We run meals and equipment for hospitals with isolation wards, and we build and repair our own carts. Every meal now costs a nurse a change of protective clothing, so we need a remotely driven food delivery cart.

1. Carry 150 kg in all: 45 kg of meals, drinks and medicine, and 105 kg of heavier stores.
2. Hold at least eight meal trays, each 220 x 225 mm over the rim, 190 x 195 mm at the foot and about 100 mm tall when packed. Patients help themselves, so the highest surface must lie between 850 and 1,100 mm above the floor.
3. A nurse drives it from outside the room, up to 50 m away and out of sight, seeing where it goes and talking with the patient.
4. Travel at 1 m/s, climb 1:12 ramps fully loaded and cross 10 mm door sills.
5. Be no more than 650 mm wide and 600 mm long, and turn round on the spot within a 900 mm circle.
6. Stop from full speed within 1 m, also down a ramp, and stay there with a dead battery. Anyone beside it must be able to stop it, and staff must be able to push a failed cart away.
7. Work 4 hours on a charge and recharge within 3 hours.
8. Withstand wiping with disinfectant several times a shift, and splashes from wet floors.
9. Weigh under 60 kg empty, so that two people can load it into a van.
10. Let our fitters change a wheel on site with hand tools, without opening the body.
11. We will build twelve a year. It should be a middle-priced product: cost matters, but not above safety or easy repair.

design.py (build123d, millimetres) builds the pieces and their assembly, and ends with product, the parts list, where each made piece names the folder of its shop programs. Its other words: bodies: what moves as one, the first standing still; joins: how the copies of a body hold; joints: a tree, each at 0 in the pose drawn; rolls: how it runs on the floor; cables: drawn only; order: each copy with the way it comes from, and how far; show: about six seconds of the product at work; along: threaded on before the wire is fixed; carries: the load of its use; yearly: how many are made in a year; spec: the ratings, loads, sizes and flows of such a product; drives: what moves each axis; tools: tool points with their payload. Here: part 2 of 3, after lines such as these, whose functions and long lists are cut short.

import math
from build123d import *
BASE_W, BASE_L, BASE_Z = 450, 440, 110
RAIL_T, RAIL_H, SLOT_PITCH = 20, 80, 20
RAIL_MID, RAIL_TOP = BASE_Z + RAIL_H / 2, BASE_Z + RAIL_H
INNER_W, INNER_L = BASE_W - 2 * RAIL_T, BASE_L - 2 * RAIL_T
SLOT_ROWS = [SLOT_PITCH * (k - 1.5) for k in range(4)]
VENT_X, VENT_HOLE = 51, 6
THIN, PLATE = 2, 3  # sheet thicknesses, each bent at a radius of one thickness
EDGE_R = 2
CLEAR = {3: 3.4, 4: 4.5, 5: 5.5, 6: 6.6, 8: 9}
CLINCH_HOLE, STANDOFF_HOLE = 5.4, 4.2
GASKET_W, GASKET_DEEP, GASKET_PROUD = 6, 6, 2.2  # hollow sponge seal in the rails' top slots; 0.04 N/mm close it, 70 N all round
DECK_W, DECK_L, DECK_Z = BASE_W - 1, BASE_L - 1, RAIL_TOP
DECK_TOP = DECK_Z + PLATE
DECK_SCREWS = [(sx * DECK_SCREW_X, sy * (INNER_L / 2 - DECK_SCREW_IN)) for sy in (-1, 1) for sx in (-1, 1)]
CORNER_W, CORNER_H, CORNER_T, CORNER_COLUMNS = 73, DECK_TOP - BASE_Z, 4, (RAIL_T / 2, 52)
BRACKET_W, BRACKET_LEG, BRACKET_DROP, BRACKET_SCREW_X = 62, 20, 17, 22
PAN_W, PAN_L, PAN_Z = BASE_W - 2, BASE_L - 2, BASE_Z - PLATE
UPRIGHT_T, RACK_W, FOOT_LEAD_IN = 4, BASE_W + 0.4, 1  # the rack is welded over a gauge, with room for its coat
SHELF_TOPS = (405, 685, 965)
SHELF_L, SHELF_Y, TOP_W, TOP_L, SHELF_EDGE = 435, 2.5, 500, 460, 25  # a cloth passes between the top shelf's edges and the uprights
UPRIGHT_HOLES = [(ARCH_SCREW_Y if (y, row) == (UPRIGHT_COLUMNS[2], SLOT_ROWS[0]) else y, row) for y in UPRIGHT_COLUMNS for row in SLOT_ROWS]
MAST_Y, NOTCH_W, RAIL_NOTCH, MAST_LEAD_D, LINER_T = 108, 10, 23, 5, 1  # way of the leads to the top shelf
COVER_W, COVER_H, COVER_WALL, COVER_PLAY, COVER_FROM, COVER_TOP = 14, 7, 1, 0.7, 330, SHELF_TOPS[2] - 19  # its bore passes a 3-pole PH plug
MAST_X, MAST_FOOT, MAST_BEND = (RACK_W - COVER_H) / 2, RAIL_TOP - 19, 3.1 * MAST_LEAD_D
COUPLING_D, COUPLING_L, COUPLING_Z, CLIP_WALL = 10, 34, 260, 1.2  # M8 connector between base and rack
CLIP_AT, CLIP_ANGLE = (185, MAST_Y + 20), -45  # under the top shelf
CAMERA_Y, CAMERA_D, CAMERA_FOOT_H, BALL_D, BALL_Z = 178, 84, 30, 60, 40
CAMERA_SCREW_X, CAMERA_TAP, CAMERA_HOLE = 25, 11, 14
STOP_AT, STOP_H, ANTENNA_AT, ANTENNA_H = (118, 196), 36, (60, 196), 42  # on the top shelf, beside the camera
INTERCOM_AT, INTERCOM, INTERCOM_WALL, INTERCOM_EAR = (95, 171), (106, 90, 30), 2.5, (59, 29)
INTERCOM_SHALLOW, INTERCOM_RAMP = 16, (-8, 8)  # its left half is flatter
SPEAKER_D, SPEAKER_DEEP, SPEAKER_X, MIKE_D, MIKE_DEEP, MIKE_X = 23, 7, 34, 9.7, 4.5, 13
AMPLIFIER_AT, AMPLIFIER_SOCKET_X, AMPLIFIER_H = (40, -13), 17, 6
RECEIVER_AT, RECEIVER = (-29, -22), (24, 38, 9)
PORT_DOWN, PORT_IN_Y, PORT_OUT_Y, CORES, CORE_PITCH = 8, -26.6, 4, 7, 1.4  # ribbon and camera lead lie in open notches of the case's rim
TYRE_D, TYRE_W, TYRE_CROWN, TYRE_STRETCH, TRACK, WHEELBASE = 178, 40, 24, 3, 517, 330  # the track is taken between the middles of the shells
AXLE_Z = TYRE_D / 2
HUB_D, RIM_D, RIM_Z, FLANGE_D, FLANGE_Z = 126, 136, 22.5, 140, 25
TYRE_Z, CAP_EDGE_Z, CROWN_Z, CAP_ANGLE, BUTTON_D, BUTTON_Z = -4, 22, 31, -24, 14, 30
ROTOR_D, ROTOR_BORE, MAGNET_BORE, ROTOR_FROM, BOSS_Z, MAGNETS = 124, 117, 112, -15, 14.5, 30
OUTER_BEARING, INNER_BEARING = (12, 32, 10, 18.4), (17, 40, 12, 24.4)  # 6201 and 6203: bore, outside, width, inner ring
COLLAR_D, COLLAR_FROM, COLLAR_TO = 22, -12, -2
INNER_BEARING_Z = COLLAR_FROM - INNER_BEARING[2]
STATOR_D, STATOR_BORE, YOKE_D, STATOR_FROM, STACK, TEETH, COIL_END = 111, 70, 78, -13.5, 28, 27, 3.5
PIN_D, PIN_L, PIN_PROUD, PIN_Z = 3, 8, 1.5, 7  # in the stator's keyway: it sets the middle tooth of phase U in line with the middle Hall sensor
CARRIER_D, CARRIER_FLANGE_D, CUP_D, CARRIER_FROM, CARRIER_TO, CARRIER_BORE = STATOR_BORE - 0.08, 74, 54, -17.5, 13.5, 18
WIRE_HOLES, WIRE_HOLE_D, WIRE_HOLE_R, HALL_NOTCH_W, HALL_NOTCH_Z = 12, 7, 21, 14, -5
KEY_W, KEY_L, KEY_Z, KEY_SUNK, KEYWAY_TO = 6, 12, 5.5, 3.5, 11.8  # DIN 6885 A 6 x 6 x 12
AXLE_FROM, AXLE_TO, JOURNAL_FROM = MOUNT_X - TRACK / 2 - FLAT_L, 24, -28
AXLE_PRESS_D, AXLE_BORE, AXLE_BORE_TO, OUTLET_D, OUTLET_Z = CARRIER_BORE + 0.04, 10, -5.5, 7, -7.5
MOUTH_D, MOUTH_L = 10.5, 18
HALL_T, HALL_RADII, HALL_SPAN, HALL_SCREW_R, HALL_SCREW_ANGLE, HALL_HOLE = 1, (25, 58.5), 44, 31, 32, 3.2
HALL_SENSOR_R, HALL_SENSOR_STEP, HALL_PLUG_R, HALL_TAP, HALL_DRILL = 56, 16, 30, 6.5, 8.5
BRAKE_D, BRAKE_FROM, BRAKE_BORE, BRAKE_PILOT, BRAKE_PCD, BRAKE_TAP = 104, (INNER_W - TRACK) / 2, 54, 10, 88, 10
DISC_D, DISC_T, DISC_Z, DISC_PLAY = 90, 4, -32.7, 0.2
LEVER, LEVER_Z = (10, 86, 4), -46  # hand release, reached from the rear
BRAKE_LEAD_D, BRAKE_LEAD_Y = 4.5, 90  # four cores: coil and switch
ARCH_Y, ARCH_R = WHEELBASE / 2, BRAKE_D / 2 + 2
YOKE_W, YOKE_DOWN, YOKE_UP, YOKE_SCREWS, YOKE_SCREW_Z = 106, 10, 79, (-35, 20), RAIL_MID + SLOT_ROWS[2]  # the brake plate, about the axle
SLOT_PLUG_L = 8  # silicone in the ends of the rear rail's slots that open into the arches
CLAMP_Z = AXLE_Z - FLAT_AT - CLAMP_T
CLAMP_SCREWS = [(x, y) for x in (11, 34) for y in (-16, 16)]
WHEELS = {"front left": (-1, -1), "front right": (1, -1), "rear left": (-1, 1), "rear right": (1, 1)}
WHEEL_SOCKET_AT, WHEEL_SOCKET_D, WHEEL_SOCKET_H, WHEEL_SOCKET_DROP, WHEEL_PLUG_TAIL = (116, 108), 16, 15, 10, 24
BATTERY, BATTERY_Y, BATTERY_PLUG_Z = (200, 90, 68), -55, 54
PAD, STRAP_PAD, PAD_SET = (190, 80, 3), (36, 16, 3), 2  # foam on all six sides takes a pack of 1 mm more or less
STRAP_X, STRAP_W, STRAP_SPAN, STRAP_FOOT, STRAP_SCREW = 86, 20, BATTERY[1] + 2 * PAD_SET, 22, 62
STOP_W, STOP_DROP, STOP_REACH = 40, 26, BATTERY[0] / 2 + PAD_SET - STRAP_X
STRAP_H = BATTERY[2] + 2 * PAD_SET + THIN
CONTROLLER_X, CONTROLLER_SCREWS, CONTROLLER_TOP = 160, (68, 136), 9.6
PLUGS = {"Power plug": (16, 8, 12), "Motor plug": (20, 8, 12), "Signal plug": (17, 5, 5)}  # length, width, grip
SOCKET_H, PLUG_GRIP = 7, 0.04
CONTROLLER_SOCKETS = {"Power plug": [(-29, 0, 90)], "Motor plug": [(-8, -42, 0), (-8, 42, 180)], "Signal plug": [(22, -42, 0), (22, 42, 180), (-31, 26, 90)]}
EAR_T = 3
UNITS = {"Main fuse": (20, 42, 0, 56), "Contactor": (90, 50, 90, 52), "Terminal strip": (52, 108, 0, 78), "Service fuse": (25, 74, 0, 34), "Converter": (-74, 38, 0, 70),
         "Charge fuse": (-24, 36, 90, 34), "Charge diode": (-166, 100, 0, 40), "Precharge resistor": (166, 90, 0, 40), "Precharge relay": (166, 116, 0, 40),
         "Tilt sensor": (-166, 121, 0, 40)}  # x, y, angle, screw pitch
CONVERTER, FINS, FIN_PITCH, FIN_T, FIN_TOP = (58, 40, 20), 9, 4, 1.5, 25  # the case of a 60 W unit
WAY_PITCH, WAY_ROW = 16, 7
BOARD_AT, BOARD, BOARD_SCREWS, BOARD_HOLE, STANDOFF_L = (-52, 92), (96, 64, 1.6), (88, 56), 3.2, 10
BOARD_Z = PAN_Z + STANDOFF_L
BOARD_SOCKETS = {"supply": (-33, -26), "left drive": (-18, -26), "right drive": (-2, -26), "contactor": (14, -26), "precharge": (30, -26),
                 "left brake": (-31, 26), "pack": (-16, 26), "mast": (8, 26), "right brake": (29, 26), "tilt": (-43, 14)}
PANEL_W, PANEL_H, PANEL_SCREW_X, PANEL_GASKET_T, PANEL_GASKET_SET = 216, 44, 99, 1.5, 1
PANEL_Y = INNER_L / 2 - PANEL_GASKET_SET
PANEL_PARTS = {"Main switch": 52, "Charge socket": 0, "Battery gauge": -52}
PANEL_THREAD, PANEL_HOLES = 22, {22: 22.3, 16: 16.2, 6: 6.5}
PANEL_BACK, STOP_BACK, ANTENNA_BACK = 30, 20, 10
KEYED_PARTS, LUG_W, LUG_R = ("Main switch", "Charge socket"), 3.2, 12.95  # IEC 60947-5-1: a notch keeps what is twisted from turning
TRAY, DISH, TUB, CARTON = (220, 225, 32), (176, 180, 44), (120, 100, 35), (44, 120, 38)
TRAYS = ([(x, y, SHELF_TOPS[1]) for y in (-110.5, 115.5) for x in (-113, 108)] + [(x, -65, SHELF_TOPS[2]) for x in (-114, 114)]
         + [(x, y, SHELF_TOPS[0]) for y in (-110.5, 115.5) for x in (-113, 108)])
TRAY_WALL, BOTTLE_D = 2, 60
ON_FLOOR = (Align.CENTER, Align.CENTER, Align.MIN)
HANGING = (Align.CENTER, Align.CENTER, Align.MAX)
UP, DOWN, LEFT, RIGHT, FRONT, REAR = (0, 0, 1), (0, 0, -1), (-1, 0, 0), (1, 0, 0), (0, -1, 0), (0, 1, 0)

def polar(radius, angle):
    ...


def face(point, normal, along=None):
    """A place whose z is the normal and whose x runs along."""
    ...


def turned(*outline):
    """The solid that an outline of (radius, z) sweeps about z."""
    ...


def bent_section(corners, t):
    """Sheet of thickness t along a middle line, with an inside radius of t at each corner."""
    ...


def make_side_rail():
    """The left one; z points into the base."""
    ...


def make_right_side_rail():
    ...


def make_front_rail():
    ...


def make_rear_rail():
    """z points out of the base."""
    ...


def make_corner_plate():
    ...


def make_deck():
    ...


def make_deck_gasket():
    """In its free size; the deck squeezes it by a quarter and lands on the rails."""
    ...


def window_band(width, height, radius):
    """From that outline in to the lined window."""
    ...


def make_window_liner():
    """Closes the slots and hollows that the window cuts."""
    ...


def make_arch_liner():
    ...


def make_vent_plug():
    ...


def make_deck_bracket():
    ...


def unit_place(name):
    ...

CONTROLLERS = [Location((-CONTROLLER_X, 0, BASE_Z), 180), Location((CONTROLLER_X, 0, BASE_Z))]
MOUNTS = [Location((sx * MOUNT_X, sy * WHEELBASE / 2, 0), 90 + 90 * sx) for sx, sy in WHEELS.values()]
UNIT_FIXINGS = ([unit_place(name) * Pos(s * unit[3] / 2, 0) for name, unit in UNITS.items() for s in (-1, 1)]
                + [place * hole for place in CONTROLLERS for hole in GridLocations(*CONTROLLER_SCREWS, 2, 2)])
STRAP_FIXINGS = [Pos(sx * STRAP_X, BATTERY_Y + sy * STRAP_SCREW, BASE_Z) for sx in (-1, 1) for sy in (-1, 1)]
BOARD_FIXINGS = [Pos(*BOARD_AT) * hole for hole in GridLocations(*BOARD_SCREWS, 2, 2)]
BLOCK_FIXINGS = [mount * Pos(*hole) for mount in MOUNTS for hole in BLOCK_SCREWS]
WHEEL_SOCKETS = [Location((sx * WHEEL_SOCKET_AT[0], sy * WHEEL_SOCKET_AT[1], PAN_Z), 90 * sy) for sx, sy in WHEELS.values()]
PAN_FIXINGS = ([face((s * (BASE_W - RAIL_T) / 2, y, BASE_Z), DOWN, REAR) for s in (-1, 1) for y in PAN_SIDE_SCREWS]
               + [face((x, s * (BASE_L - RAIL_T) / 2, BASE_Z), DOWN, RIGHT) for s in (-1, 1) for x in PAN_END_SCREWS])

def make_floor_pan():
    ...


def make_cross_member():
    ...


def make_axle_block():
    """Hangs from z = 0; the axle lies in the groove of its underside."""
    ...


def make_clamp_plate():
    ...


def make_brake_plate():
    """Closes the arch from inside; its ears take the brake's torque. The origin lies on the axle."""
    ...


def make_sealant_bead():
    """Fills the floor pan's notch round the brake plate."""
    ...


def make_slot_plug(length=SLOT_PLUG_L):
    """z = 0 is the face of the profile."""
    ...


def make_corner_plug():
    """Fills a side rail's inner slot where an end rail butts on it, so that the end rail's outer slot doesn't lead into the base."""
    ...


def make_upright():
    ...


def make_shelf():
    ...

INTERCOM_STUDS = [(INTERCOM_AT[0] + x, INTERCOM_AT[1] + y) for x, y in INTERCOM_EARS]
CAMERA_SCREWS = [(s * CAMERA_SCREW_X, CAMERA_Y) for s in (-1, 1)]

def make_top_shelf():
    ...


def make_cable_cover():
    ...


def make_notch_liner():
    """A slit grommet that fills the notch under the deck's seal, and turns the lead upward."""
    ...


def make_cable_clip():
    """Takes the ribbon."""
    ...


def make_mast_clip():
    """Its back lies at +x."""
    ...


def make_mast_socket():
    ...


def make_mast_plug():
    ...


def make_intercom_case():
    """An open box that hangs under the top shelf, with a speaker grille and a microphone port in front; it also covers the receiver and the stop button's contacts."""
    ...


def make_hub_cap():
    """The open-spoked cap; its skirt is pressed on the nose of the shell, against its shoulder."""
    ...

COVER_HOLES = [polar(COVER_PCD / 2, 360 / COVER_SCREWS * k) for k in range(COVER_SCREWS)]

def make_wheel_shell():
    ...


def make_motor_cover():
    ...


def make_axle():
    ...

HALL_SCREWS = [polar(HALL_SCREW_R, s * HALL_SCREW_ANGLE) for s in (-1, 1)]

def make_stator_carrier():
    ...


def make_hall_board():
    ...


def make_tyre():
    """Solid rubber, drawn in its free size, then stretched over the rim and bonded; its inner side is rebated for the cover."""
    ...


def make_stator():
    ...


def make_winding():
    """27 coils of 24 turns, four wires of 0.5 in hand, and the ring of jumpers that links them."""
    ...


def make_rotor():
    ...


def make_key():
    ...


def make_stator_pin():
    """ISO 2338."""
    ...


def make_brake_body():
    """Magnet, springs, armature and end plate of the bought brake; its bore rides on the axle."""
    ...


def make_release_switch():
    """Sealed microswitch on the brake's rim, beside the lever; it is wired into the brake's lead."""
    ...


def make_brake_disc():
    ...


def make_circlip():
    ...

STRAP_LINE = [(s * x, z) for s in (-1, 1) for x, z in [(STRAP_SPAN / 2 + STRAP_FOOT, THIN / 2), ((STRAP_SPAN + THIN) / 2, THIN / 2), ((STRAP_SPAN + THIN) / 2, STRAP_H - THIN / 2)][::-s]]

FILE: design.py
STOP_LINE = [(0, STRAP_H - THIN / 2), (STOP_REACH + THIN / 2, STRAP_H - THIN / 2), (STOP_REACH + THIN / 2, STRAP_H - STOP_DROP)]


def make_battery_strap():
    """A hat over the pack, with a tab that stops its end."""
    with BuildPart() as strap:
        extrude(Plane.XZ * bent_section(STRAP_LINE, THIN), STRAP_W / 2, both=True)
        extrude(Plane.YZ * bent_section(STOP_LINE, THIN), STOP_W / 2, both=True)
        with GridLocations(2 * STRAP_SCREW, 0, 2, 1):
            Hole(CLEAR[4] / 2)
    return strap.part


def make_battery_pad():
    with BuildPart() as pad:
        with BuildSketch():
            RectangleRounded(*PAD[:2], 2 * EDGE_R)
        extrude(amount=PAD[2])
    return pad.part


def make_strap_pad():
    with BuildPart() as pad:
        with BuildSketch():
            RectangleRounded(*STRAP_PAD[:2], EDGE_R)
        extrude(amount=STRAP_PAD[2])
    return pad.part


def make_switch_panel():
    with BuildPart() as panel:
        with BuildSketch():
            RectangleRounded(PANEL_W, PANEL_H, EDGE_R)
            with GridLocations(2 * PANEL_SCREW_X, SLOT_PITCH, 2, 2):
                Circle(CLEAR[5] / 2, mode=Mode.SUBTRACT)
            with Locations(*[(x, 0) for x in PANEL_PARTS.values()]):
                Circle(PANEL_HOLES[PANEL_THREAD] / 2, mode=Mode.SUBTRACT)
            with Locations(*[(PANEL_PARTS[name], 0) for name in KEYED_PARTS]):
                Rectangle(LUG_R, LUG_W, align=(Align.MIN, Align.CENTER), mode=Mode.SUBTRACT)
        extrude(amount=THIN)
    return panel.part


def make_panel_gasket():
    with BuildPart() as gasket:
        with BuildSketch():
            add(window_band(PANEL_W, PANEL_H, EDGE_R))
            with GridLocations(2 * PANEL_SCREW_X, SLOT_PITCH, 2, 2):
                Circle(CLEAR[5] / 2, mode=Mode.SUBTRACT)
        extrude(amount=PANEL_GASKET_T)
    return gasket.part


def make_control_board():
    with BuildPart() as board:
        with BuildSketch():
            RectangleRounded(*BOARD[:2], EDGE_R)
            with GridLocations(*BOARD_SCREWS, 2, 2):
                Circle(BOARD_HOLE / 2, mode=Mode.SUBTRACT)
        extrude(amount=BOARD[2])
    return board.part


def keyed(length, width):
    """The outline of a plug: two clipped corners let it in one way only."""
    with BuildSketch() as outline:
        Rectangle(length, width)
        chamfer(outline.vertices().group_by(Axis.X)[-1], width / 4)
    return outline.sketch


def make_plug(name):
    length, width, grip = PLUGS[name]
    with BuildPart() as plug:
        extrude(keyed(length - 2 + PLUG_GRIP, width - 2 + PLUG_GRIP), 1 - SOCKET_H)
        extrude(keyed(length, width), grip)
    return plug.part


def socket(name):
    length, width, _ = PLUGS[name]
    with BuildPart() as shroud:
        extrude(keyed(length, width), SOCKET_H)
        extrude(Plane.XY.offset(1) * keyed(length - 2, width - 2), SOCKET_H, mode=Mode.SUBTRACT)
    return shroud.part


def make_wheel_socket():
    """Its flange bears under the floor pan at z = 0."""
    r = WHEEL_SOCKET_D / 2
    with BuildPart() as shell:
        add(turned((0, WHEEL_SOCKET_H), (6.5, WHEEL_SOCKET_H), (6.5, 10), (r, 10), (r, 0), (10.5, 0), (10.5, -2), (r, -2), (r, -WHEEL_SOCKET_DROP), (0, -WHEEL_SOCKET_DROP)))
        extrude(Plane.XY.offset(-WHEEL_SOCKET_DROP) * keyed(9, 9), 8, mode=Mode.SUBTRACT)
    return shell.part


def make_wheel_plug():
    with BuildPart() as plug:
        extrude(Plane.XY.offset(-WHEEL_SOCKET_DROP) * keyed(9 + PLUG_GRIP, 9 + PLUG_GRIP), 7)
        with Locations((0, 0, -WHEEL_SOCKET_DROP)):
            Cylinder(9, 16, align=HANGING)
        with Locations(face((0, 0, AXLE_Z - PAN_Z), RIGHT)):
            Cylinder(5.5, WHEEL_PLUG_TAIL, align=ON_FLOOR)  # strain relief
    return plug.part


def rounded_box(length, width, height, radius):
    with BuildPart() as box:
        with BuildSketch():
            RectangleRounded(length, width, radius)
        extrude(amount=height)
    return box.part


BATTERY_SOCKET = face((0, BATTERY[1] / 2, BATTERY_PLUG_Z), REAR, RIGHT)
CHARGE_SOCKET = BATTERY_SOCKET * Pos(-30, 0)


def make_battery():
    with BuildPart() as battery:
        Box(*BATTERY, align=ON_FLOOR)
        fillet(battery.edges(), 4)
        add(BATTERY_SOCKET * socket("Power plug"))
        add(CHARGE_SOCKET * socket("Power plug"))
    return battery.part


def make_controller_plate():
    with BuildPart() as plate:
        add(rounded_box(84, 150, EAR_T, 5))
        with GridLocations(*CONTROLLER_SCREWS, 2, 2):
            Hole(CLEAR[4] / 2)
    return plate.part


def make_controller_board():
    with BuildPart() as board:
        with Locations((0, 0, CONTROLLER_TOP)):
            Box(80, 122, 1.6, align=HANGING)
            Box(12, 12, 1.5, align=ON_FLOOR)  # processor
            with GridLocations(20, 108, 3, 2):
                Box(5, 4, 1.6, align=ON_FLOOR)  # gate drivers
            with Locations((22, -16), (22, 0), (22, 16)):
                Cylinder(6.3, 22, align=ON_FLOOR)  # link capacitors
        with Locations((0, 0, EAR_T)):
            with GridLocations(12.5, 104, 6, 2):
                Box(10, 15, CONTROLLER_TOP - 1.6 - EAR_T, align=ON_FLOOR)  # twelve transistors, on the heat plate
        for name, places in CONTROLLER_SOCKETS.items():
            with Locations(*[Location((x, y, CONTROLLER_TOP), angle) for x, y, angle in places]):
                add(socket(name))
    return board.part


def foot(name, width):
    """The flange by which a unit is screwed to the floor pan."""
    pitch = UNITS[name][3]
    with BuildPart() as flange:
        add(rounded_box(pitch + 11, width, EAR_T, 4))
        with GridLocations(pitch, 0, 2, 1):
            Hole(CLEAR[4] / 2)
    return flange.part


TERMINALS = {"Main fuse": {"in": (-15, 0, 24), "out": (15, 0, 24)},
             "Service fuse": {"in": (8, 0, 20), "out": (-8, 0, 20)},
             "Charge fuse": {"in": (8, 0, 20), "out": (-8, 0, 20)},
             "Charge diode": {"in": (7, 0, 17), "out": (-7, 0, 17)},
             "Precharge resistor": {"in": (-10, 0, 19), "out": (10, 0, 19)},
             "Precharge relay": {"in": (6, -5, 30), "out": (-6, -5, 30), "coil": (0, 6, 30)},
             "Tilt sensor": {"lead": (8, 0, 17)},
             "Contactor": {"in": (9, 3, 42), "out": (-9, 3, 42), "coil": (0, -11, 42)},
             "Converter": {"plus": (24, 7, 24), "minus": (24, -7, 24), "out plus": (-24, 7, 24), "out minus": (-24, -7, 24)},
             "Terminal strip": {(way, row): ((way - 2.5) * WAY_PITCH, s * WAY_ROW, 15) for way in (1, 2, 3, 4) for row, s in (("a", -1), ("b", 1))}}


def studs(name, d):
    return [Pos(*point) * Solid.make_cylinder(d / 2, 10, Plane.XY.offset(-10)) for point in TERMINALS[name].values()]


def make_main_fuse():
    with BuildPart() as holder:
        add(foot("Main fuse", 22))
        add(rounded_box(42, 22, 16, 3))
        add(rounded_box(16, 12, 23, 1))
        add(studs("Main fuse", 5))
    return holder.part


def make_blade_fuse(name):
    with BuildPart() as holder:
        add(foot(name, 14))
        add(rounded_box(22, 14, 14, 2))
        add(rounded_box(5, 12, 26, 1))
        add(studs(name, 3))
    return holder.part


def make_small_unit(name, *size):
    """A block on its flange, with its terminals on top."""
    with BuildPart() as unit:
        add(foot(name, size[1]))
        add(rounded_box(*size, 2))
        add(studs(name, 3))
    return unit.part


def make_charge_diode():
    return make_small_unit("Charge diode", 24, 18, 12)


def make_precharge_resistor():
    return make_small_unit("Precharge resistor", 28, 15, 14)


def make_precharge_relay():
    return make_small_unit("Precharge relay", 24, 22, 25)


def make_tilt_sensor():
    return make_small_unit("Tilt sensor", 28, 20, 12)


def make_contactor():
    with BuildPart() as contactor:
        add(foot("Contactor", 30))
        Cylinder(19, 35, align=ON_FLOOR)
        add(studs("Contactor", 6))
    return contactor.part


def make_converter():
    with BuildPart() as converter:
        add(foot("Converter", CONVERTER[1]))
        add(rounded_box(*CONVERTER, 2))
        with GridLocations(FIN_PITCH, 0, FINS, 1):
            Box(FIN_T, CONVERTER[1], FIN_TOP, align=ON_FLOOR)
        add(studs("Converter", 4))
    return converter.part


def make_terminal_strip():
    with BuildPart() as strip:
        add(foot("Terminal strip", 26))
        Box(4 * WAY_PITCH, 26, 12, align=ON_FLOOR)
        with GridLocations(WAY_PITCH, 0, 5, 1):
            Box(2, 26, 20, align=ON_FLOOR)  # barriers
        add(studs("Terminal strip", 10))
    return strip.part


def make_receiver():
    return rounded_box(*RECEIVER, 3)


# Panel parts bear on the panel's outer face at z = 0, and their terminals lie at the back
def panel_part(*head, lug=True, back=PANEL_BACK):
    r = PANEL_THREAD / 2
    with BuildPart() as body:
        add(turned(*head, (r, 0), (r, -12), (r - 1, -12), (r - 1, -back), (0, -back)))
        if lug:
            Box(LUG_R - 0.3, LUG_W - 0.4, THIN - 0.3, align=(Align.MIN, Align.CENTER, Align.MAX))
    return body.part


def make_stop_button():
    mushroom = [(r, STOP_H - down) for r, down in ((0, 0), (8, 0.5), (13, 2), (15, 5), (15, 12), (8, 14))]
    return panel_part(*mushroom, (8, 9), (13, 9), (14, 8), (14, 0), back=STOP_BACK)


def make_main_switch():
    with BuildPart() as switch:
        add(panel_part((0, 8), (13, 8), (14, 7), (14, 0)))
        add(rounded_box(7, 26, RAIL_T + 13, 3))  # the wing stands out of the window
    return switch.part


def make_charge_socket():
    """XLR, female: the plug pushes straight in, and no contact can be touched."""
    with BuildPart() as shell:
        add(panel_part((0, 2), (7.3, 2), (7.3, -10), (8.1, -10), (8.1, 3), (13, 3), (14, 2), (14, 0)))
        with Locations((0, 0, 2)):
            with PolarLocations(4, 3, start_angle=180, angular_range=270):
                Cylinder(1.4, 12, align=HANGING, mode=Mode.SUBTRACT)
    return shell.part


def make_battery_gauge():
    return panel_part((0, 10), (12.5, 10), (14, 8.5), (14, 0), lug=False)


def make_radio_antenna():
    """A quarter wave stands clear of the top shelf, which is its ground plane."""
    return turned((0, ANTENNA_H), (2.5, ANTENNA_H), (3.5, ANTENNA_H - 2), (4.5, 10), (4.5, 0), (3, 0), (3, -ANTENNA_BACK), (0, -ANTENNA_BACK))


def make_camera_foot():
    with BuildPart() as camera:
        Cylinder(CAMERA_D / 2, CAMERA_FOOT_H, align=ON_FLOOR)
        fillet(camera.edges().sort_by(Axis.Z)[-1], 4)
        with Locations((0, 0, BALL_Z)):
            Sphere(BALL_D / 2, mode=Mode.SUBTRACT)
        with GridLocations(2 * CAMERA_SCREW_X, 0, 2, 1):
            Cylinder(4 / 2, CAMERA_TAP, align=ON_FLOOR, mode=Mode.SUBTRACT)
    return camera.part


def make_camera_ball():
    with BuildPart() as ball:
        Sphere(BALL_D / 2)
        with Locations(Rot(X=72) * Pos(0, 0, BALL_D / 2)):
            CounterBoreHole(3.5, 8, 2, 3.5)  # lens
    return ball.part


def make_speaker():
    return turned((0, -1), (8, -1), (10, 0), (SPEAKER_D / 2, 0), (SPEAKER_D / 2, -2.5), (7, -4), (7, -SPEAKER_DEEP), (0, -SPEAKER_DEEP))


def make_microphone():
    return turned((0, 0), (MIKE_D / 2, 0), (MIKE_D / 2, -MIKE_DEEP), (0, -MIKE_DEEP))


def make_amplifier():
    with BuildPart() as module:
        Box(44, 16, 1.6, align=ON_FLOOR)
        Box(10, 6, 3.4, align=ON_FLOOR)
        with GridLocations(2 * AMPLIFIER_SOCKET_X, 0, 2, 1):
            Box(6, 10, AMPLIFIER_H, align=ON_FLOOR)  # sockets
    return module.part


# ================================================================ standard parts
def ring(bore, outside, width):
    return turned((bore / 2, 0), (outside / 2, 0), (outside / 2, width), (bore / 2, width))


def make_screw(d, length, cap=False):
    """ISO 7380 button head, or ISO 4762 cap head."""
    key = {3: 2, 4: 2.5, 5: 3, 6: 5, 8: 6}[d]
    wide = {6: 10, 8: 13}[d] / 2 if cap else 0.95 * d
    head = [(0, d), (wide - 0.5, d), (wide, d - 0.5)] if cap else [(0, 0.55 * d), (0.4 * d, 0.55 * d), (0.75 * d, 0.36 * d), (wide, 0.08 * d)]
    with BuildPart() as screw:
        add(turned(*head, (wide, 0), (d / 2, 0), (d / 2, 0.5 - length), (d / 2 - 0.5, -length), (0, -length)))
        with BuildSketch(Plane.XY.offset(head[0][1])):
            RegularPolygon(key / 2, 6, major_radius=False)
        extrude(amount=-0.6 * head[0][1], mode=Mode.SUBTRACT)
    return screw.part


def make_cover_screw():
    """ISO 10642 M3 x 10."""
    with BuildPart() as screw:
        add(turned((0, 0), (3.36, 0), (1.5, -1.86), (1.5, -9.7), (1.2, -10), (0, -10)))
        with BuildSketch():
            RegularPolygon(1, 6, major_radius=False)
        extrude(amount=-1.1, mode=Mode.SUBTRACT)
    return screw.part


def make_nut(d, flats, height):
    with BuildPart() as nut:
        with BuildSketch():
            RegularPolygon(flats / 2, 6, major_radius=False)
            Circle(d / 2, mode=Mode.SUBTRACT)
        extrude(amount=height)
    return nut.part


def make_t_nut():
    """Slide-in nut for slot 6; z = 0 is the face of the profile. Its sprung ball bears on the slot's floor and keeps it where it is set."""
    half = [(2.9, -0.6), (2.9, -1.8), (5, -1.8), (5, -3.3), (2.8, -5.5)]
    with BuildPart() as nut:
        with BuildSketch(Plane.YZ.offset(-5)):
            Polygon(*[(-u, z) for u, z in half], *half[::-1], align=None)
        extrude(amount=13)
        Hole(5 / 2)
        with Locations((5.5, 0, -5.5)):
            Cone(0.5, 1.5, 1, align=HANGING)
    return nut.part


def make_clinch_nut():
    return turned((2, -0.9), (CLINCH_HOLE / 2, -0.9), (CLINCH_HOLE / 2, 0), (3.95, 0), (3.95, 2), (2, 2))


def make_stud():
    return turned((0, 0), (2, 0), (2, 11.5), (1.5, 12), (0, 12))


def make_bush(hole, bore, length, oversize=0.04):
    """Its head bears on z = 0."""
    shank = (hole + oversize) / 2
    return turned((bore / 2, 0.8), (0.58 * hole, 0.8), (0.58 * hole, 0), (shank, 0), (shank, -length), (bore / 2, -length))


# ================================================================ the load
def tapered(length, width, height, inset, radius):
    with BuildPart() as block:
        with BuildSketch():
            RectangleRounded(length - 2 * inset, width - 2 * inset, radius)
        with BuildSketch(Plane.XY.offset(height)):
            RectangleRounded(length, width, radius + inset / 2)
        loft()
    return block.part


def make_meal_tray():
    length, width, height = TRAY
    with BuildPart() as tray:
        add(tapered(length, width, height, 16, 14))
        add(Pos(0, 0, TRAY_WALL) * tapered(length - 8, width - 8, height - TRAY_WALL, 15, 11), mode=Mode.SUBTRACT)
    return tray.part


def lidded(length, width, height):
    with BuildPart() as dish:
        add(tapered(length - 8, width - 8, height - 3, 10, 10))
        add(Pos(0, 0, height - 3) * rounded_box(length, width, 3, 18))
    return dish.part


def make_foil_dish():
    return lidded(*DISH)


def make_salad_tub():
    return lidded(*TUB)


def make_flat_bread():
    with BuildPart() as bread:
        with BuildSketch(Plane.XZ):
            Ellipse(84, 20)
            Rectangle(84, 20, align=(Align.MIN, Align.MIN), mode=Mode.INTERSECT)
        revolve(axis=Axis.Z)
    return bread.part


def make_carton():
    return rounded_box(*CARTON, 2)


def make_bottle():
    r = BOTTLE_D / 2
    ribs = [point for z in (22, 34, 108, 120, 132) for point in ((r, z - 3), (r - 2, z), (r, z + 3))]
    return turned((0, 0), (r - 5, 0), (r, 6), *ribs, (r, 145), (r - 4, 165), (13, 195), (13, 200), (15, 200), (15, 213), (0, 213))


# ================================================================ places
HUBS = [face((sx * TRACK / 2, sy * WHEELBASE / 2, AXLE_Z), (sx, 0, 0), DOWN) for sx, sy in WHEELS.values()]
CORNER_FIXINGS = [[face((sx * (BASE_W / 2 - column), sy * BASE_L / 2, RAIL_MID + row), (0, sy, 0), RIGHT) for sx, sy in WHEELS.values() for row in SLOT_ROWS] for column in CORNER_COLUMNS]
UPRIGHT_FIXINGS = [face((s * BASE_W / 2, y, RAIL_MID + row), (s, 0, 0), FRONT) for s in (-1, 1) for y, row in UPRIGHT_HOLES]
BRACKET_FIXINGS = [face((sx * BRACKET_SCREW_X, sy * INNER_L / 2, RAIL_MID + SLOT_ROWS[3]), (0, -sy, 0), RIGHT) for sy in (-1, 1) for sx in (-1, 1)]
PANEL_FIXINGS = [face((s * PANEL_SCREW_X, INNER_L / 2, RAIL_MID + row), FRONT, RIGHT) for s in (-1, 1) for row in SLOT_ROWS[1:3]]
YOKE_FIXINGS = [face((s * INNER_W / 2, ARCH_Y + y, YOKE_SCREW_Z), (-s, 0, 0), FRONT) for s in (-1, 1) for y in YOKE_SCREWS]
SLOT_PLUGS = [face((s * (INNER_W - SLOT_PLUG_L) / 2, y, z), side, RIGHT) for s in (-1, 1)
              for y, z, side in ((INNER_L / 2, RAIL_MID + SLOT_ROWS[0], FRONT), ((BASE_L - RAIL_T) / 2, BASE_Z, DOWN))]
CORNER_PLUGS = [face((sx * INNER_W / 2, sy * (BASE_L - RAIL_T) / 2, RAIL_MID + row), (-sx, 0, 0), REAR)
                for sx, sy in WHEELS.values() for row in (SLOT_ROWS[1:] if sy > 0 else SLOT_ROWS)]  # at the rear the arch liner closes the lowest slot
T_NUTS = CORNER_FIXINGS[1] + UPRIGHT_FIXINGS + BRACKET_FIXINGS + PANEL_FIXINGS + PAN_FIXINGS + YOKE_FIXINGS
BRAKES = [HUBS[2] * Rot(Z=180), HUBS[3]]  # both levers point to the rear
PANEL = {name: face((x, PANEL_Y, RAIL_MID), REAR, RIGHT) for name, x in PANEL_PARTS.items()}
STRAPS = [Location((s * STRAP_X, BATTERY_Y, BASE_Z), -90 * s) for s in (-1, 1)]
STRAP_PADS = [*[face((s * STRAP_SPAN / 2, 0, STRAP_H / 2), (-s, 0, 0), UP) for s in (-1, 1)], face((0, STOP_REACH, STRAP_H - STOP_DROP + STRAP_PAD[1] / 2 + 1), FRONT, RIGHT)]
BATTERY_PLACE = Pos(0, BATTERY_Y, BASE_Z + PAD_SET)
PLUG_PLACES = {name: [controller * Location((x, y, CONTROLLER_TOP + SOCKET_H), angle) for controller in CONTROLLERS for x, y, angle in places] for name, places in CONTROLLER_SOCKETS.items()}
PLUG_PLACES["Power plug"] += [BATTERY_PLACE * place * Pos(0, 0, SOCKET_H) for place in (BATTERY_SOCKET, CHARGE_SOCKET)]
UNDER_TOP = SHELF_TOPS[2] - PLATE
INTERCOM_PLACE = Pos(*INTERCOM_AT, UNDER_TOP)
INTERCOM_FRONT = INTERCOM_PLACE * face((0, INTERCOM_WALL - INTERCOM[1] / 2, -INTERCOM[2] / 2), FRONT, RIGHT)
AMPLIFIER_PLACE = INTERCOM_PLACE * Location((*AMPLIFIER_AT, INTERCOM_WALL - INTERCOM[2]), -90)
RECEIVER_PLACE = INTERCOM_PLACE * Pos(*RECEIVER_AT, INTERCOM_WALL - INTERCOM_SHALLOW)
STOP_PLACE, ANTENNA_PLACE = Pos(*STOP_AT, SHELF_TOPS[2]), Pos(*ANTENNA_AT, SHELF_TOPS[2])
COUPLING = Pos((RACK_W - COUPLING_D) / 2 - CLIP_WALL - 0.3, MAST_Y, COUPLING_Z)
DISH_TOP = TRAY_WALL + DISH[2]
TUBS = [(-150, 135, SHELF_TOPS[2]), (165, 120, SHELF_TOPS[2])] + [(0, y, SHELF_TOPS[1] + DISH_TOP) for y in (-70, 110)]

if __name__ == "__main__":
    corner_plate, deck_bracket, cross_member = make_corner_plate(), make_deck_bracket(), make_cross_member()
    axle_block, clamp_plate, upright, shelf = make_axle_block(), make_clamp_plate(), make_upright(), make_shelf()
    shell, hub_cap, cover, axle, carrier, hall_board = make_wheel_shell(), make_hub_cap(), make_motor_cover(), make_axle(), make_stator_carrier(), make_hall_board()
    tyre, stator, winding, rotor, key, circlip, bush = make_tyre(), make_stator(), make_winding(), make_rotor(), make_key(), make_circlip(), make_bush(OUTLET_D, 6, 6)
    inner_rings, outer_rings = zip(*[(ring(bore, inner, width), ring(inner + 0.6, outside, width)) for bore, outside, width, inner in (OUTER_BEARING, INNER_BEARING)])
    stator_pin, brake_body, brake_disc, brake_plate, arch_liner = make_stator_pin(), make_brake_body(), make_brake_disc(), make_brake_plate(), make_arch_liner()

    release_switch, slot_plug, corner_plug = make_release_switch(), make_slot_plug(), make_corner_plug()
    bead, strap, pad, strap_pad, controller_plate, controller_board = make_sealant_bead(), make_battery_strap(), make_battery_pad(), make_strap_pad(), make_controller_plate(), make_controller_board()
    plug = {name: make_plug(name) for name in PLUGS}
    m3x6, m4x8, m4x10, m4x12, m5x8, m5x10, m5x12 = (make_screw(*size) for size in ((3, 6), (4, 8), (4, 10), (4, 12), (5, 8), (5, 10), (5, 12)))
    m6x20, m8x25, cover_screw = make_screw(6, 20, cap=True), make_screw(8, 25, cap=True), make_cover_screw()
    t_nut, clinch_nut, standoff, stud = make_t_nut(), make_clinch_nut(), ring(3, STANDOFF_HOLE, STANDOFF_L), make_stud()
    socket_nut, panel_nut, stud_nut = make_nut(16, 19, 3), make_nut(22, 26, 4), make_nut(4, 7, 5)
    wheel_socket, wheel_plug, grommet = make_wheel_socket(), make_wheel_plug(), make_bush(MOUTH_D, 5.8, 8, 0.4)
    tray, dish, tub, bread, carton, bottle = make_meal_tray(), make_foil_dish(), make_salad_tub(), make_flat_bread(), make_carton(), make_bottle()

    assembly = Compound(children=[
        face(((RAIL_T - BASE_W) / 2, 0, RAIL_MID), RIGHT, REAR) * make_side_rail(),  # Side rail-1
        face(((BASE_W - RAIL_T) / 2, 0, RAIL_MID), RIGHT, REAR) * make_right_side_rail(),  # Right side rail-1
        face((0, (RAIL_T - BASE_L) / 2, RAIL_MID), FRONT, RIGHT) * make_front_rail(),  # Front rail-1
        face((0, (BASE_L - RAIL_T) / 2, RAIL_MID), REAR, LEFT) * make_rear_rail(),  # Rear rail-1
        *[place * t_nut for place in T_NUTS],  # T-nut
        *[face((sx * BASE_W / 2, sy * (BASE_L + CORNER_T) / 2, BASE_Z), (0, sx, 0), (-sx, 0, 0)) * corner_plate for sx, sy in WHEELS.values()],  # Corner plate
        *[place * Pos(0, 0, CORNER_T) * m5x12 for place in CORNER_FIXINGS[0]],  # Rail end screw
        *[place * Pos(0, 0, CORNER_T) * m5x10 for place in CORNER_FIXINGS[1]],  # Corner screw
        *[Location((0, s * INNER_L / 2, DECK_Z), -90 * s) * deck_bracket for s in (-1, 1)],  # Deck bracket
        *[place * Pos(0, 0, THIN) * m5x8 for place in BRACKET_FIXINGS],  # Bracket screw
        *[face((*hole, DECK_Z - THIN), DOWN) * clinch_nut for hole in DECK_SCREWS],  # Deck nut
        Pos(0, 0, RAIL_TOP - GASKET_DEEP) * make_deck_gasket(),  # Deck gasket-1
        Pos(0, 0, DECK_Z) * make_deck(),  # Deck-1
        *[Pos(*hole, DECK_TOP) * m4x8 for hole in DECK_SCREWS],  # Deck screw
        Pos(0, 0, PAN_Z) * make_floor_pan(),  # Floor pan-1
        *[place * Pos(0, 0, PLATE) * m5x8 for place in PAN_FIXINGS],  # Floor screw
        *[place * Pos(0, 0, -PLATE) * Rot(X=180) * clinch_nut for place in UNIT_FIXINGS + STRAP_FIXINGS],  # Floor nut
        *[Location((0, s * WHEELBASE / 2, BASE_Z), 90) * cross_member for s in (-1, 1)],  # Cross member
        *[mount * Pos(0, 0, PAN_Z) * axle_block for mount in MOUNTS],  # Axle block
        *[place * Pos(0, 0, BASE_Z + PLATE) * m6x20 for place in BLOCK_FIXINGS],  # Block screw
        *[mount * Pos(0, 0, CLAMP_Z) * clamp_plate for mount in MOUNTS],  # Clamp plate
        *[mount * face((*hole, CLAMP_Z), DOWN) * m8x25 for mount in MOUNTS for hole in CLAMP_SCREWS],  # Clamp screw
        *[place * wheel_socket for place in WHEEL_SOCKETS],  # Wheel socket
        *[place * Pos(0, 0, PLATE) * socket_nut for place in WHEEL_SOCKETS],  # Wheel socket nut
        *[place * wheel_plug for place in WHEEL_SOCKETS],  # Wheel plug
        *[face((s * (BASE_W - RAIL_T) / 2, ARCH_Y, AXLE_Z), RIGHT, REAR) * arch_liner for s in (-1, 1)],  # Arch liner
        *[face((s * (INNER_W - PLATE) / 2, ARCH_Y, AXLE_Z), RIGHT, REAR) * brake_plate for s in (-1, 1)],  # Brake plate
        *[place * Pos(0, 0, PLATE) * m5x8 for place in YOKE_FIXINGS],  # Brake plate screw
        *[Location((s * INNER_W / 2, ARCH_Y, PAN_Z), 90 - 90 * s) * bead for s in (-1, 1)],  # Sealant bead
        *[place * slot_plug for place in SLOT_PLUGS],  # Slot plug
        *[place * corner_plug for place in CORNER_PLUGS],  # Corner plug
        *[place * brake_body for place in BRAKES],  # Brake body
        *[place * release_switch for place in BRAKES],  # Release switch
        *[place * Pos(0, 0, DISC_Z) * brake_disc for place in BRAKES],  # Brake disc
        *[place * face((0, s * BRAKE_PCD / 2, BRAKE_FROM - PLATE), DOWN) * m5x10 for place in BRAKES for s in (-1, 1)],  # Brake screw

        *[hub * axle for hub in HUBS],  # Axle
        *[hub * Pos(CARRIER_BORE / 2 - KEY_SUNK, 0, KEY_Z) * key for hub in HUBS],  # Key
        *[hub * face((COLLAR_D / 2, 0, OUTLET_Z), RIGHT) * bush for hub in HUBS],  # Wire bush
        *[hub * face((0, 0, AXLE_FROM), DOWN) * grommet for hub in HUBS],  # Axle grommet
        *[hub * carrier for hub in HUBS],  # Stator carrier
        *[hub * face((CARRIER_D / 2 + PIN_PROUD, 0, PIN_Z), LEFT) * stator_pin for hub in HUBS],  # Stator pin
        *[hub * Pos(0, 0, STATOR_FROM) * stator for hub in HUBS],  # Stator
        *[hub * Pos(0, 0, STATOR_FROM) * winding for hub in HUBS],  # Winding
        *[hub * Pos(0, 0, CARRIER_FROM - HALL_T) * hall_board for hub in HUBS],  # Hall board
        *[hub * face((*hole, CARRIER_FROM - HALL_T), DOWN) * m3x6 for hub in HUBS for hole in HALL_SCREWS],  # Hall screw
        *[hub * Pos(0, 0, BOSS_Z) * inner_rings[0] for hub in HUBS],  # Shell bearing inner
        *[hub * Pos(0, 0, BOSS_Z) * outer_rings[0] for hub in HUBS],  # Shell bearing outer
        *[hub * Pos(0, 0, INNER_BEARING_Z) * inner_rings[1] for hub in HUBS],  # Cover bearing inner
        *[hub * Pos(0, 0, INNER_BEARING_Z) * outer_rings[1] for hub in HUBS],  # Cover bearing outer
        *[hub * Pos(0, 0, INNER_BEARING_Z - 1) * circlip for hub in HUBS],  # Circlip
        *[hub * shell for hub in HUBS],  # Wheel shell
        *[hub * Pos(0, 0, ROTOR_FROM) * rotor for hub in HUBS],  # Rotor
        *[hub * tyre for hub in HUBS],  # Tyre
        *[hub * Rot(Z=CAP_ANGLE) * hub_cap for hub in HUBS],  # Hub cap
        *[hub * cover for hub in HUBS],  # Motor cover
        *[hub * face((*hole, -FLANGE_Z), DOWN) * cover_screw for hub in HUBS for hole in COVER_HOLES],  # Cover screw

        *[face((s * (RACK_W + UPRIGHT_T) / 2, 0, BASE_Z), RIGHT, REAR) * upright for s in (-1, 1)],  # Upright
        *[place * Pos(0, 0, (RACK_W - BASE_W) / 2 + UPRIGHT_T) * m5x10 for place in UPRIGHT_FIXINGS],  # Upright screw
        *[Pos(0, SHELF_Y, top - THIN) * shelf for top in SHELF_TOPS[:2]],  # Shelf
        Pos(0, 0, UNDER_TOP) * make_top_shelf(),  # Top shelf-1
        Pos(MAST_X, MAST_Y, COVER_FROM) * make_cable_cover(),  # Cable cover-1
        COUPLING * make_mast_socket(),  # Mast socket-1
        COUPLING * make_mast_plug(),  # Mast plug-1
        COUPLING * Pos(0, 0, -14) * make_mast_clip(),  # Mast clip-1
        Pos((BASE_W - RAIL_T) / 2, MAST_Y, RAIL_TOP) * make_notch_liner(),  # Notch liner-1
        Location((*CLIP_AT, UNDER_TOP), CLIP_ANGLE) * make_cable_clip(),  # Cable clip-1
        face((0, CAMERA_Y, UNDER_TOP), DOWN) * make_bush(CAMERA_HOLE, CAMERA_HOLE - 2, PLATE),  # Camera bush-1
        Pos(0, CAMERA_Y, SHELF_TOPS[2]) * make_camera_foot(),  # Camera foot-1
        Pos(0, CAMERA_Y, SHELF_TOPS[2] + BALL_Z) * make_camera_ball(),  # Camera ball-1
        *[face((*hole, UNDER_TOP), DOWN) * m4x12 for hole in CAMERA_SCREWS],  # Camera screw
        INTERCOM_PLACE * make_intercom_case(),  # Intercom case-1
        INTERCOM_FRONT * Pos(SPEAKER_X, 0) * make_speaker(),  # Speaker-1
        INTERCOM_FRONT * Pos(MIKE_X, 0) * make_microphone(),  # Microphone-1
        AMPLIFIER_PLACE * make_amplifier(),  # Amplifier-1
        RECEIVER_PLACE * make_receiver(),  # Receiver-1
        ANTENNA_PLACE * make_radio_antenna(),  # Radio antenna-1
        face((*ANTENNA_AT, UNDER_TOP), DOWN) * make_nut(6, 10, 3.2),  # Antenna nut-1
        STOP_PLACE * make_stop_button(),  # Stop button-1
        *[face((*hole, SHELF_TOPS[2]), DOWN) * stud for hole in INTERCOM_STUDS],  # Intercom stud
        *[face((*hole, UNDER_TOP - EAR_T), DOWN, REAR) * stud_nut for hole in INTERCOM_STUDS],  # Intercom nut

        BATTERY_PLACE * make_battery(),  # Battery-1
        *[BATTERY_PLACE * Pos(0, 0, z) * pad for z in (-PAD_SET, BATTERY[2])],  # Battery pad
        *[place * strap for place in STRAPS],  # Battery strap
        *[place * side * strap_pad for place in STRAPS for side in STRAP_PADS],  # Strap pad
        *[place * Pos(0, 0, THIN) * m4x8 for place in STRAP_FIXINGS],  # Strap screw
        *[place * controller_plate for place in CONTROLLERS],  # Controller plate
        *[place * controller_board for place in CONTROLLERS],  # Controller board
        *[place * plug["Power plug"] for place in PLUG_PLACES["Power plug"]],  # Power plug
        *[place * plug["Motor plug"] for place in PLUG_PLACES["Motor plug"]],  # Motor plug
        *[place * plug["Signal plug"] for place in PLUG_PLACES["Signal plug"]],  # Signal plug
        unit_place("Main fuse") * make_main_fuse(),  # Main fuse-1
        unit_place("Service fuse") * make_blade_fuse("Service fuse"),  # Service fuse-1
        unit_place("Charge fuse") * make_blade_fuse("Charge fuse"),  # Charge fuse-1
        unit_place("Contactor") * make_contactor(),  # Contactor-1
        unit_place("Precharge relay") * make_precharge_relay(),  # Precharge relay-1
        unit_place("Precharge resistor") * make_precharge_resistor(),  # Precharge resistor-1
        unit_place("Charge diode") * make_charge_diode(),  # Charge diode-1
        unit_place("Tilt sensor") * make_tilt_sensor(),  # Tilt sensor-1
        unit_place("Converter") * make_converter(),  # Converter-1
        unit_place("Terminal strip") * make_terminal_strip(),  # Terminal strip-1
        *[place * Pos(0, 0, EAR_T) * m4x10 for place in UNIT_FIXINGS],  # Unit screw
        *[place * Pos(0, 0, PAN_Z) * standoff for place in BOARD_FIXINGS],  # Standoff
        Pos(*BOARD_AT, BOARD_Z) * make_control_board(),  # Control board-1
        *[place * Pos(0, 0, BOARD_Z + BOARD[2]) * m3x6 for place in BOARD_FIXINGS],  # Board screw
        face((VENT_X, -BASE_L / 2, RAIL_MID), FRONT) * make_vent_plug(),  # Vent plug-1
        face((0, INNER_L / 2, RAIL_MID), REAR, RIGHT) * make_window_liner(),  # Window liner-1
        face((0, PANEL_Y, RAIL_MID), REAR, RIGHT) * make_panel_gasket(),  # Panel gasket-1
        face((0, PANEL_Y, RAIL_MID), FRONT, RIGHT) * make_switch_panel(),  # Switch panel-1
        *[place * Pos(0, 0, PANEL_GASKET_SET + THIN) * m5x8 for place in PANEL_FIXINGS],  # Panel screw
        PANEL["Main switch"] * make_main_switch(),  # Main switch-1
        PANEL["Charge socket"] * make_charge_socket(),  # Charge socket-1
        PANEL["Battery gauge"] * make_battery_gauge(),  # Battery gauge-1
        *[place * face((0, 0, -sheet), DOWN) * panel_nut for place, sheet in [*[(place, THIN) for place in PANEL.values()], (STOP_PLACE, PLATE)]],  # Panel nut

        *[Pos(*place) * tray for place in TRAYS],  # Meal tray
        *[Pos(*place) * Pos(0, 0, TRAY_WALL) * dish for place in TRAYS],  # Foil dish
        *[Pos(*place) * Pos(0, 0, DISH_TOP) * bread for place in TRAYS[4:6]],  # Flat bread
        *[Pos(*place) * tub for place in TUBS],  # Salad tub
        *[Pos(s * (84 + 45 * k), 100, DECK_TOP) * carton for s in (-1, 1) for k in range(3)],  # Carton
        *[face((s * 31, 190, DECK_TOP + BOTTLE_D / 2), FRONT) * bottle for s in (-1, 1)],  # Bottle
    ])


# ================================================================ wiring
def cable(d, finish, *corners):
    """A cable on the frame from corner to corner, bent at a little over three diameters."""
    points = [Vector(corner) for corner in corners]
    ways = [(b - a).normalized() for a, b in zip(points, points[1:])]
    through = [(points[0], ways[0])]
    for point, before, after in zip(points[1:], ways, ways[1:]):
        reach = 3.1 * d * math.tan(math.radians(before.get_angle(after)) / 2)
        through += [(point - before * reach, before), (point + after * reach, after)]
    through.append((points[-1], ways[-1]))
    return {"d": d, "finish": finish, "through": [["frame", [round(v, 2) for v in point], [round(v, 3) for v in way]] for point, way in through]}


def at(place, x=0, y=0, z=0):
    return (place * Pos(x, y, z)).position


def over(point, height):
    return Vector(point.X, point.Y, height)


def terminal(unit, name, aside=0):
    return at(unit_place(unit), *TERMINALS[unit][name]) + Vector(aside, 0, 0)


def way(number, row, aside=0):
    return terminal("Terminal strip", (number, row), aside)


def plug_end(name, number, aside=0):
    return at(PLUG_PLACES[name][number], aside, 0, PLUGS[name][2])


def board_socket(name, aside=0):
    return at(Pos(*BOARD_AT, BOARD_Z + BOARD[2]), *BOARD_SOCKETS[name]) + Vector(aside, 0, 0)


def behind(name, x=0, y=0):
    return at(PANEL[name], x, y, -PANEL_BACK)


def arch(d, finish, start, end, height, *corners):
    """Up from one terminal, along under the deck, and down to another."""
    return cable(d, finish, start, over(start, height), *[(*corner, height) for corner in corners], over(end, height), end)


def from_panel(d, finish, start, end, *corners):
    """Forward from a panel part, then down to a terminal."""
    return cable(d, finish, start, *[(*corner, start.Z) for corner in corners], over(end, start.Z), end)


def up_the_mast(k, colour, x, *corners):
    """Core k of the ribbon: from the mast plug, up the cover of the right upright, and along under the top shelf into the intercom case as far as x."""
    aside, port = k * CORE_PITCH, INTERCOM_AT[1] + PORT_IN_Y
    turn, y, top = CLIP_AT[0] + CLIP_AT[1] - MAST_Y + aside * math.tan(math.radians(-CLIP_ANGLE / 2)), MAST_Y + aside, at(COUPLING, 0, aside, COUPLING_L)
    return cable(CORE_PITCH - 0.1, colour, top, top + (0, 0, 8), (MAST_X, y, COVER_FROM - 6), (MAST_X, y, PORT_Z), (turn, y, PORT_Z),
                 (turn + MAST_Y - port, port + aside, PORT_Z), (x, port + aside, PORT_Z), *corners)


def brake_cables(k, name):
    """From the brake into its wheel's plug, and from the socket to the control board."""
    place, outlet = WHEEL_SOCKETS[k + 2], at(BRAKES[k], 0, -BRAKE_D / 2, LEVER_Z)
    inlet = at(place, 0, math.copysign(9, -outlet.X), AXLE_Z - PAN_Z)
    between = [(x, y, AXLE_Z) for x, y in ((outlet.X, BRAKE_LEAD_Y), ((outlet.X + inlet.X) / 2, BRAKE_LEAD_Y), (inlet.X + math.copysign(15, inlet.X), inlet.Y))]
    return [cable(BRAKE_LEAD_D, "black rubber", outlet, *between, inlet),
            arch(SIGNAL, GREY, at(place, 4.5, 0, WHEEL_SOCKET_H), board_socket(name), 144 + 34 * k)]


def motor_cables(k):
    """The lead from the axle to its plug, the two from the socket to the controller, and the wires inside the wheel."""
    (sx, sy), hub, place = list(WHEELS.values())[k], HUBS[k], WHEEL_SOCKETS[k]
    side, end, split, back = (sx + 1) // 2, (sx * sy + 1) // 2, INNER_BEARING_Z, at(place, z=WHEEL_SOCKET_H)
    leads = [cable(6, "black rubber", at(hub, z=split), (place.position.X, sy * WHEELBASE / 2, AXLE_Z), at(place, WHEEL_PLUG_TAIL, 0, AXLE_Z - PAN_Z)),
             arch(6, "black rubber", back - (2.5 * sx, 0, 0), plug_end("Motor plug", 2 * side + end), 168),
             arch(4, GREY, back + (3.5 * sx, 0, 0), plug_end("Signal plug", 3 * side + end), 152),
             cable(2.2, "grey plastic", at(hub, 0.5, 0, split), at(hub, 0.5, 0, OUTLET_Z - 1), at(hub, HALL_PLUG_R, 0, OUTLET_Z - 1), at(hub, HALL_PLUG_R, 0, CARRIER_FROM))]
    for step, colour in ((-1, "yellow"), (0, "green"), (1, "blue")):
        across, hole, coil = 1.8 * step, polar(WIRE_HOLE_R + 1.3, step * 360 / WIRE_HOLES), polar(YOKE_D / 2, step * 360 / WIRE_HOLES)
        level, top = OUTLET_Z + 1 - abs(step), STATOR_FROM + STACK + 2.5
        through_bush = [at(hub, 13, across, level)] if step else []
        leads.append(cable(1.8, colour + " plastic", at(hub, -1.6, across, split), at(hub, -1.6, across, level), *through_bush,
                           at(hub, *hole, level), at(hub, *hole, top), at(hub, *coil, top)))
    return leads


RED, BLACK, GREY = "red silicone", "black silicone", "grey plastic"
POWER, SERVICE, SIGNAL, SENSE = 4.2, 2.4, 3, 1.6
PORT_Z, STOP_SIDE = UNDER_TOP - PORT_DOWN, at(STOP_PLACE, 0, 1 - PANEL_THREAD / 2, 3 - STOP_BACK)
AMPLIFIER_IN, AMPLIFIER_OUT = (at(AMPLIFIER_PLACE, s * AMPLIFIER_SOCKET_X, 0, AMPLIFIER_H) for s in (1, -1))
RECEIVER_OUT = at(RECEIVER_PLACE, ANTENNA_AT[0] - INTERCOM_AT[0] - RECEIVER_AT[0], RECEIVER[1] / 2, 2)

cables = [
    cable(POWER, RED, plug_end("Power plug", 2, 4), over(terminal("Main fuse", "in"), plug_end("Power plug", 2).Z), terminal("Main fuse", "in")),
    from_panel(POWER, BLACK, plug_end("Power plug", 2, -4), way(1, "a"), (-4, 70)),
    from_panel(POWER, RED, behind("Main switch", -4), terminal("Main fuse", "out"), (48, 150), (44, 120), (44, 80)),
    from_panel(POWER, RED, behind("Main switch", 4), way(3, "b"), (56, 150)),
    arch(POWER, RED, way(3, "a", 2.5), terminal("Contactor", "in"), 170),
    arch(POWER, RED, terminal("Contactor", "out"), way(4, "a"), 184, (60, 60)),
    arch(POWER, RED, way(4, "b", -2.5), plug_end("Power plug", 0, -4), 183, (40, 135), (-40, 30)),
    arch(POWER, RED, way(4, "b", 2.5), plug_end("Power plug", 1, 4), 162, (108, 70)),
    arch(POWER, BLACK, way(1, "b"), plug_end("Power plug", 0, 4), 176, (-50, 12)),
    arch(POWER, BLACK, way(2, "a", 2.5), plug_end("Power plug", 1, -4), 160, (56, 22)),
    arch(SERVICE, RED, way(3, "a", -2.5), terminal("Service fuse", "in"), 142),
    arch(SERVICE, RED, terminal("Service fuse", "out"), terminal("Converter", "plus", 1.2), 143),
    arch(SERVICE, BLACK, way(2, "a", -2.5), terminal("Converter", "minus"), 156),
    from_panel(SERVICE, RED, behind("Battery gauge", 3, -4), terminal("Converter", "plus", -1.2), (-49, 150), (-59, 100), (-59, 62)),
    from_panel(SERVICE, BLACK, behind("Battery gauge", -3, 6), way(2, "b"), (-55, 138), (20, 128)),
    arch(SERVICE, RED, terminal("Service fuse", "out", 1), terminal("Precharge resistor", "in"), 145, (70, 88)),
    arch(SERVICE, RED, terminal("Precharge resistor", "out"), terminal("Precharge relay", "in"), 152),
    arch(SERVICE, RED, terminal("Precharge relay", "out"), way(4, "a", 3.5), 156, (118, 121)),
    from_panel(SERVICE, RED, behind("Charge socket", 3), terminal("Charge diode", "in"), (3, 145), (-130, 145)),
    arch(SERVICE, RED, terminal("Charge diode", "out"), terminal("Charge fuse", "in"), 160),
    from_panel(SERVICE, RED, plug_end("Power plug", 3, 4), terminal("Charge fuse", "out"), (-26, 17)),
    cable(SERVICE, BLACK, behind("Charge socket", -1, -4), (-1, 145, RAIL_MID + 4), (-30, 90, plug_end("Power plug", 3).Z), plug_end("Power plug", 3, -4) + (0, 25, 0), plug_end("Power plug", 3, -4)),
    arch(SENSE, RED, terminal("Service fuse", "out", -1), board_socket("pack", -2.5), 138, (-65, 100)),
    arch(SENSE, "orange silicone", terminal("Precharge resistor", "out", -1), board_socket("pack"), 165, (135, 100), (125, 130), (-60, 132)),
    from_panel(SENSE, "white silicone", behind("Charge socket", -3, 4), board_socket("pack", 2.5), (-3, 158)),
    arch(SIGNAL, GREY, terminal("Tilt sensor", "lead"), board_socket("tilt"), 139, (-108, 126)),
    arch(SERVICE, RED, terminal("Converter", "out plus"), board_socket("supply", -2), 147),
    arch(SERVICE, BLACK, terminal("Converter", "out minus"), board_socket("supply", 2), 147),
    arch(SIGNAL, "yellow plastic", board_socket("contactor"), terminal("Contactor", "coil"), 187),
    arch(SIGNAL, "yellow plastic", board_socket("precharge"), terminal("Precharge relay", "coil"), 180, (60, 90), (140, 92)),
    arch(SIGNAL, GREY, board_socket("left drive"), plug_end("Signal plug", 2), 152, (-112, 20)),
    arch(SIGNAL, GREY, board_socket("right drive"), plug_end("Signal plug", 5), 171, (30, 26)),
    *[lead for k, name in enumerate(("left brake", "right brake")) for lead in brake_cables(k, name)],
    cable(MAST_LEAD_D, GREY, board_socket("mast"), over(board_socket("mast"), MAST_FOOT), (-10, 142, MAST_FOOT), (130, 142, MAST_FOOT), (180, MAST_Y, MAST_FOOT), (MAST_X, MAST_Y, MAST_FOOT),
          (MAST_X, MAST_Y, DECK_TOP + 6), at(COUPLING, z=-COUPLING_L - 6), at(COUPLING, z=-COUPLING_L)),
    *[up_the_mast(k, colour, AMPLIFIER_IN.X, (AMPLIFIER_IN.X, INTERCOM_AT[1] + PORT_IN_Y + k * CORE_PITCH, AMPLIFIER_IN.Z)) for k, colour in ((-3, RED), (-2, BLACK))],
    *[up_the_mast(k, colour, at(RECEIVER_PLACE, RECEIVER[0] / 2).X) for k, colour in ((-1, RED), (0, BLACK), (1, "white silicone"))],
    *[up_the_mast(k, "yellow silicone", STOP_AT[0] + aside, STOP_SIDE + (aside, -15, 0), STOP_SIDE + (aside, 0, 0)) for k, aside in ((2, -1.5), (3, 1.5))],
    cable(1.2, "black plastic", RECEIVER_OUT, (*ANTENNA_AT, RECEIVER_OUT.Z), at(ANTENNA_PLACE, z=-ANTENNA_BACK)),
    cable(SIGNAL, GREY, AMPLIFIER_OUT, over(AMPLIFIER_OUT, PORT_Z), (0, AMPLIFIER_OUT.Y, PORT_Z), (0, AMPLIFIER_OUT.Y, SHELF_TOPS[2])),
    *[from_panel(1, colour, at(INTERCOM_FRONT, x + aside, 0, -deep), at(AMPLIFIER_PLACE, along + aside, -6, 1.6), (INTERCOM_AT[0] + x + aside, AMPLIFIER_IN.Y))
      for x, deep, along in ((SPEAKER_X, SPEAKER_DEEP, 7), (MIKE_X, MIKE_DEEP, -2)) for aside, colour in ((-1.5, RED), (1.5, BLACK))],
    *[lead for k in range(4) for lead in motor_cables(k)],
]


# ================================================================ joins and order of assembly
def copies(name, *numbers):
    """Copies of a piece by their numbers; (first, last) stands for a run."""
    return [f"{name}-{n}" for number in numbers for n in (range(number[0], number[1] + 1) if isinstance(number, tuple) else [number])]


def put(names, side=None, travel=30):
    return {"put": [names] if isinstance(names, str) else names, **({"from": list(side), "travel": travel} if side else {})}


def group(name, side, travel, *steps):
    """Built aside, then put in as one."""
    return [{"group": name, "steps": list(steps)}, put("@" + name, side, travel)]


def t_nuts(test):
    return [f"T-nut-{n}" for n, place in enumerate(T_NUTS, 1) if test(place.position)]


def end_rail_steps(rail, sy):
    k, inward = (sy + 1) // 2, (0, -sy, 0)
    return [put(rail),
            *[put(t_nuts(lambda p: abs(p.X) < INNER_W / 2 and sy * p.Y >= INNER_L / 2 - 1 and (p.X > -1) == (sx > 0)), (sx, 0, 0), 220) for sx in (-1, 1)],
            *group(f"deck bracket {k + 1}", inward, 30, put(f"Deck bracket-{k + 1}"), put(copies("Deck nut", (2 * k + 1, 2 * k + 2)), DOWN, 10)),
            put(copies("Bracket screw", (2 * k + 1, 2 * k + 2)), inward, 15)]

def side_rail_steps(rail, sx):
    k, inward = (sx + 3) // 2, (-sx, 0, 0)
    return [put(rail), *[put(t_nuts(lambda p: sx * p.X > INNER_W / 2 - 1 and (p.Y > 0) == (sy > 0)), (0, sy, 0), 220) for sy in (-1, 1)],
            put(f"Arch liner-{k}", DOWN), put(f"Brake plate-{k}", inward), put(copies("Brake plate screw", 2 * k - 1, 2 * k), inward, 15)]
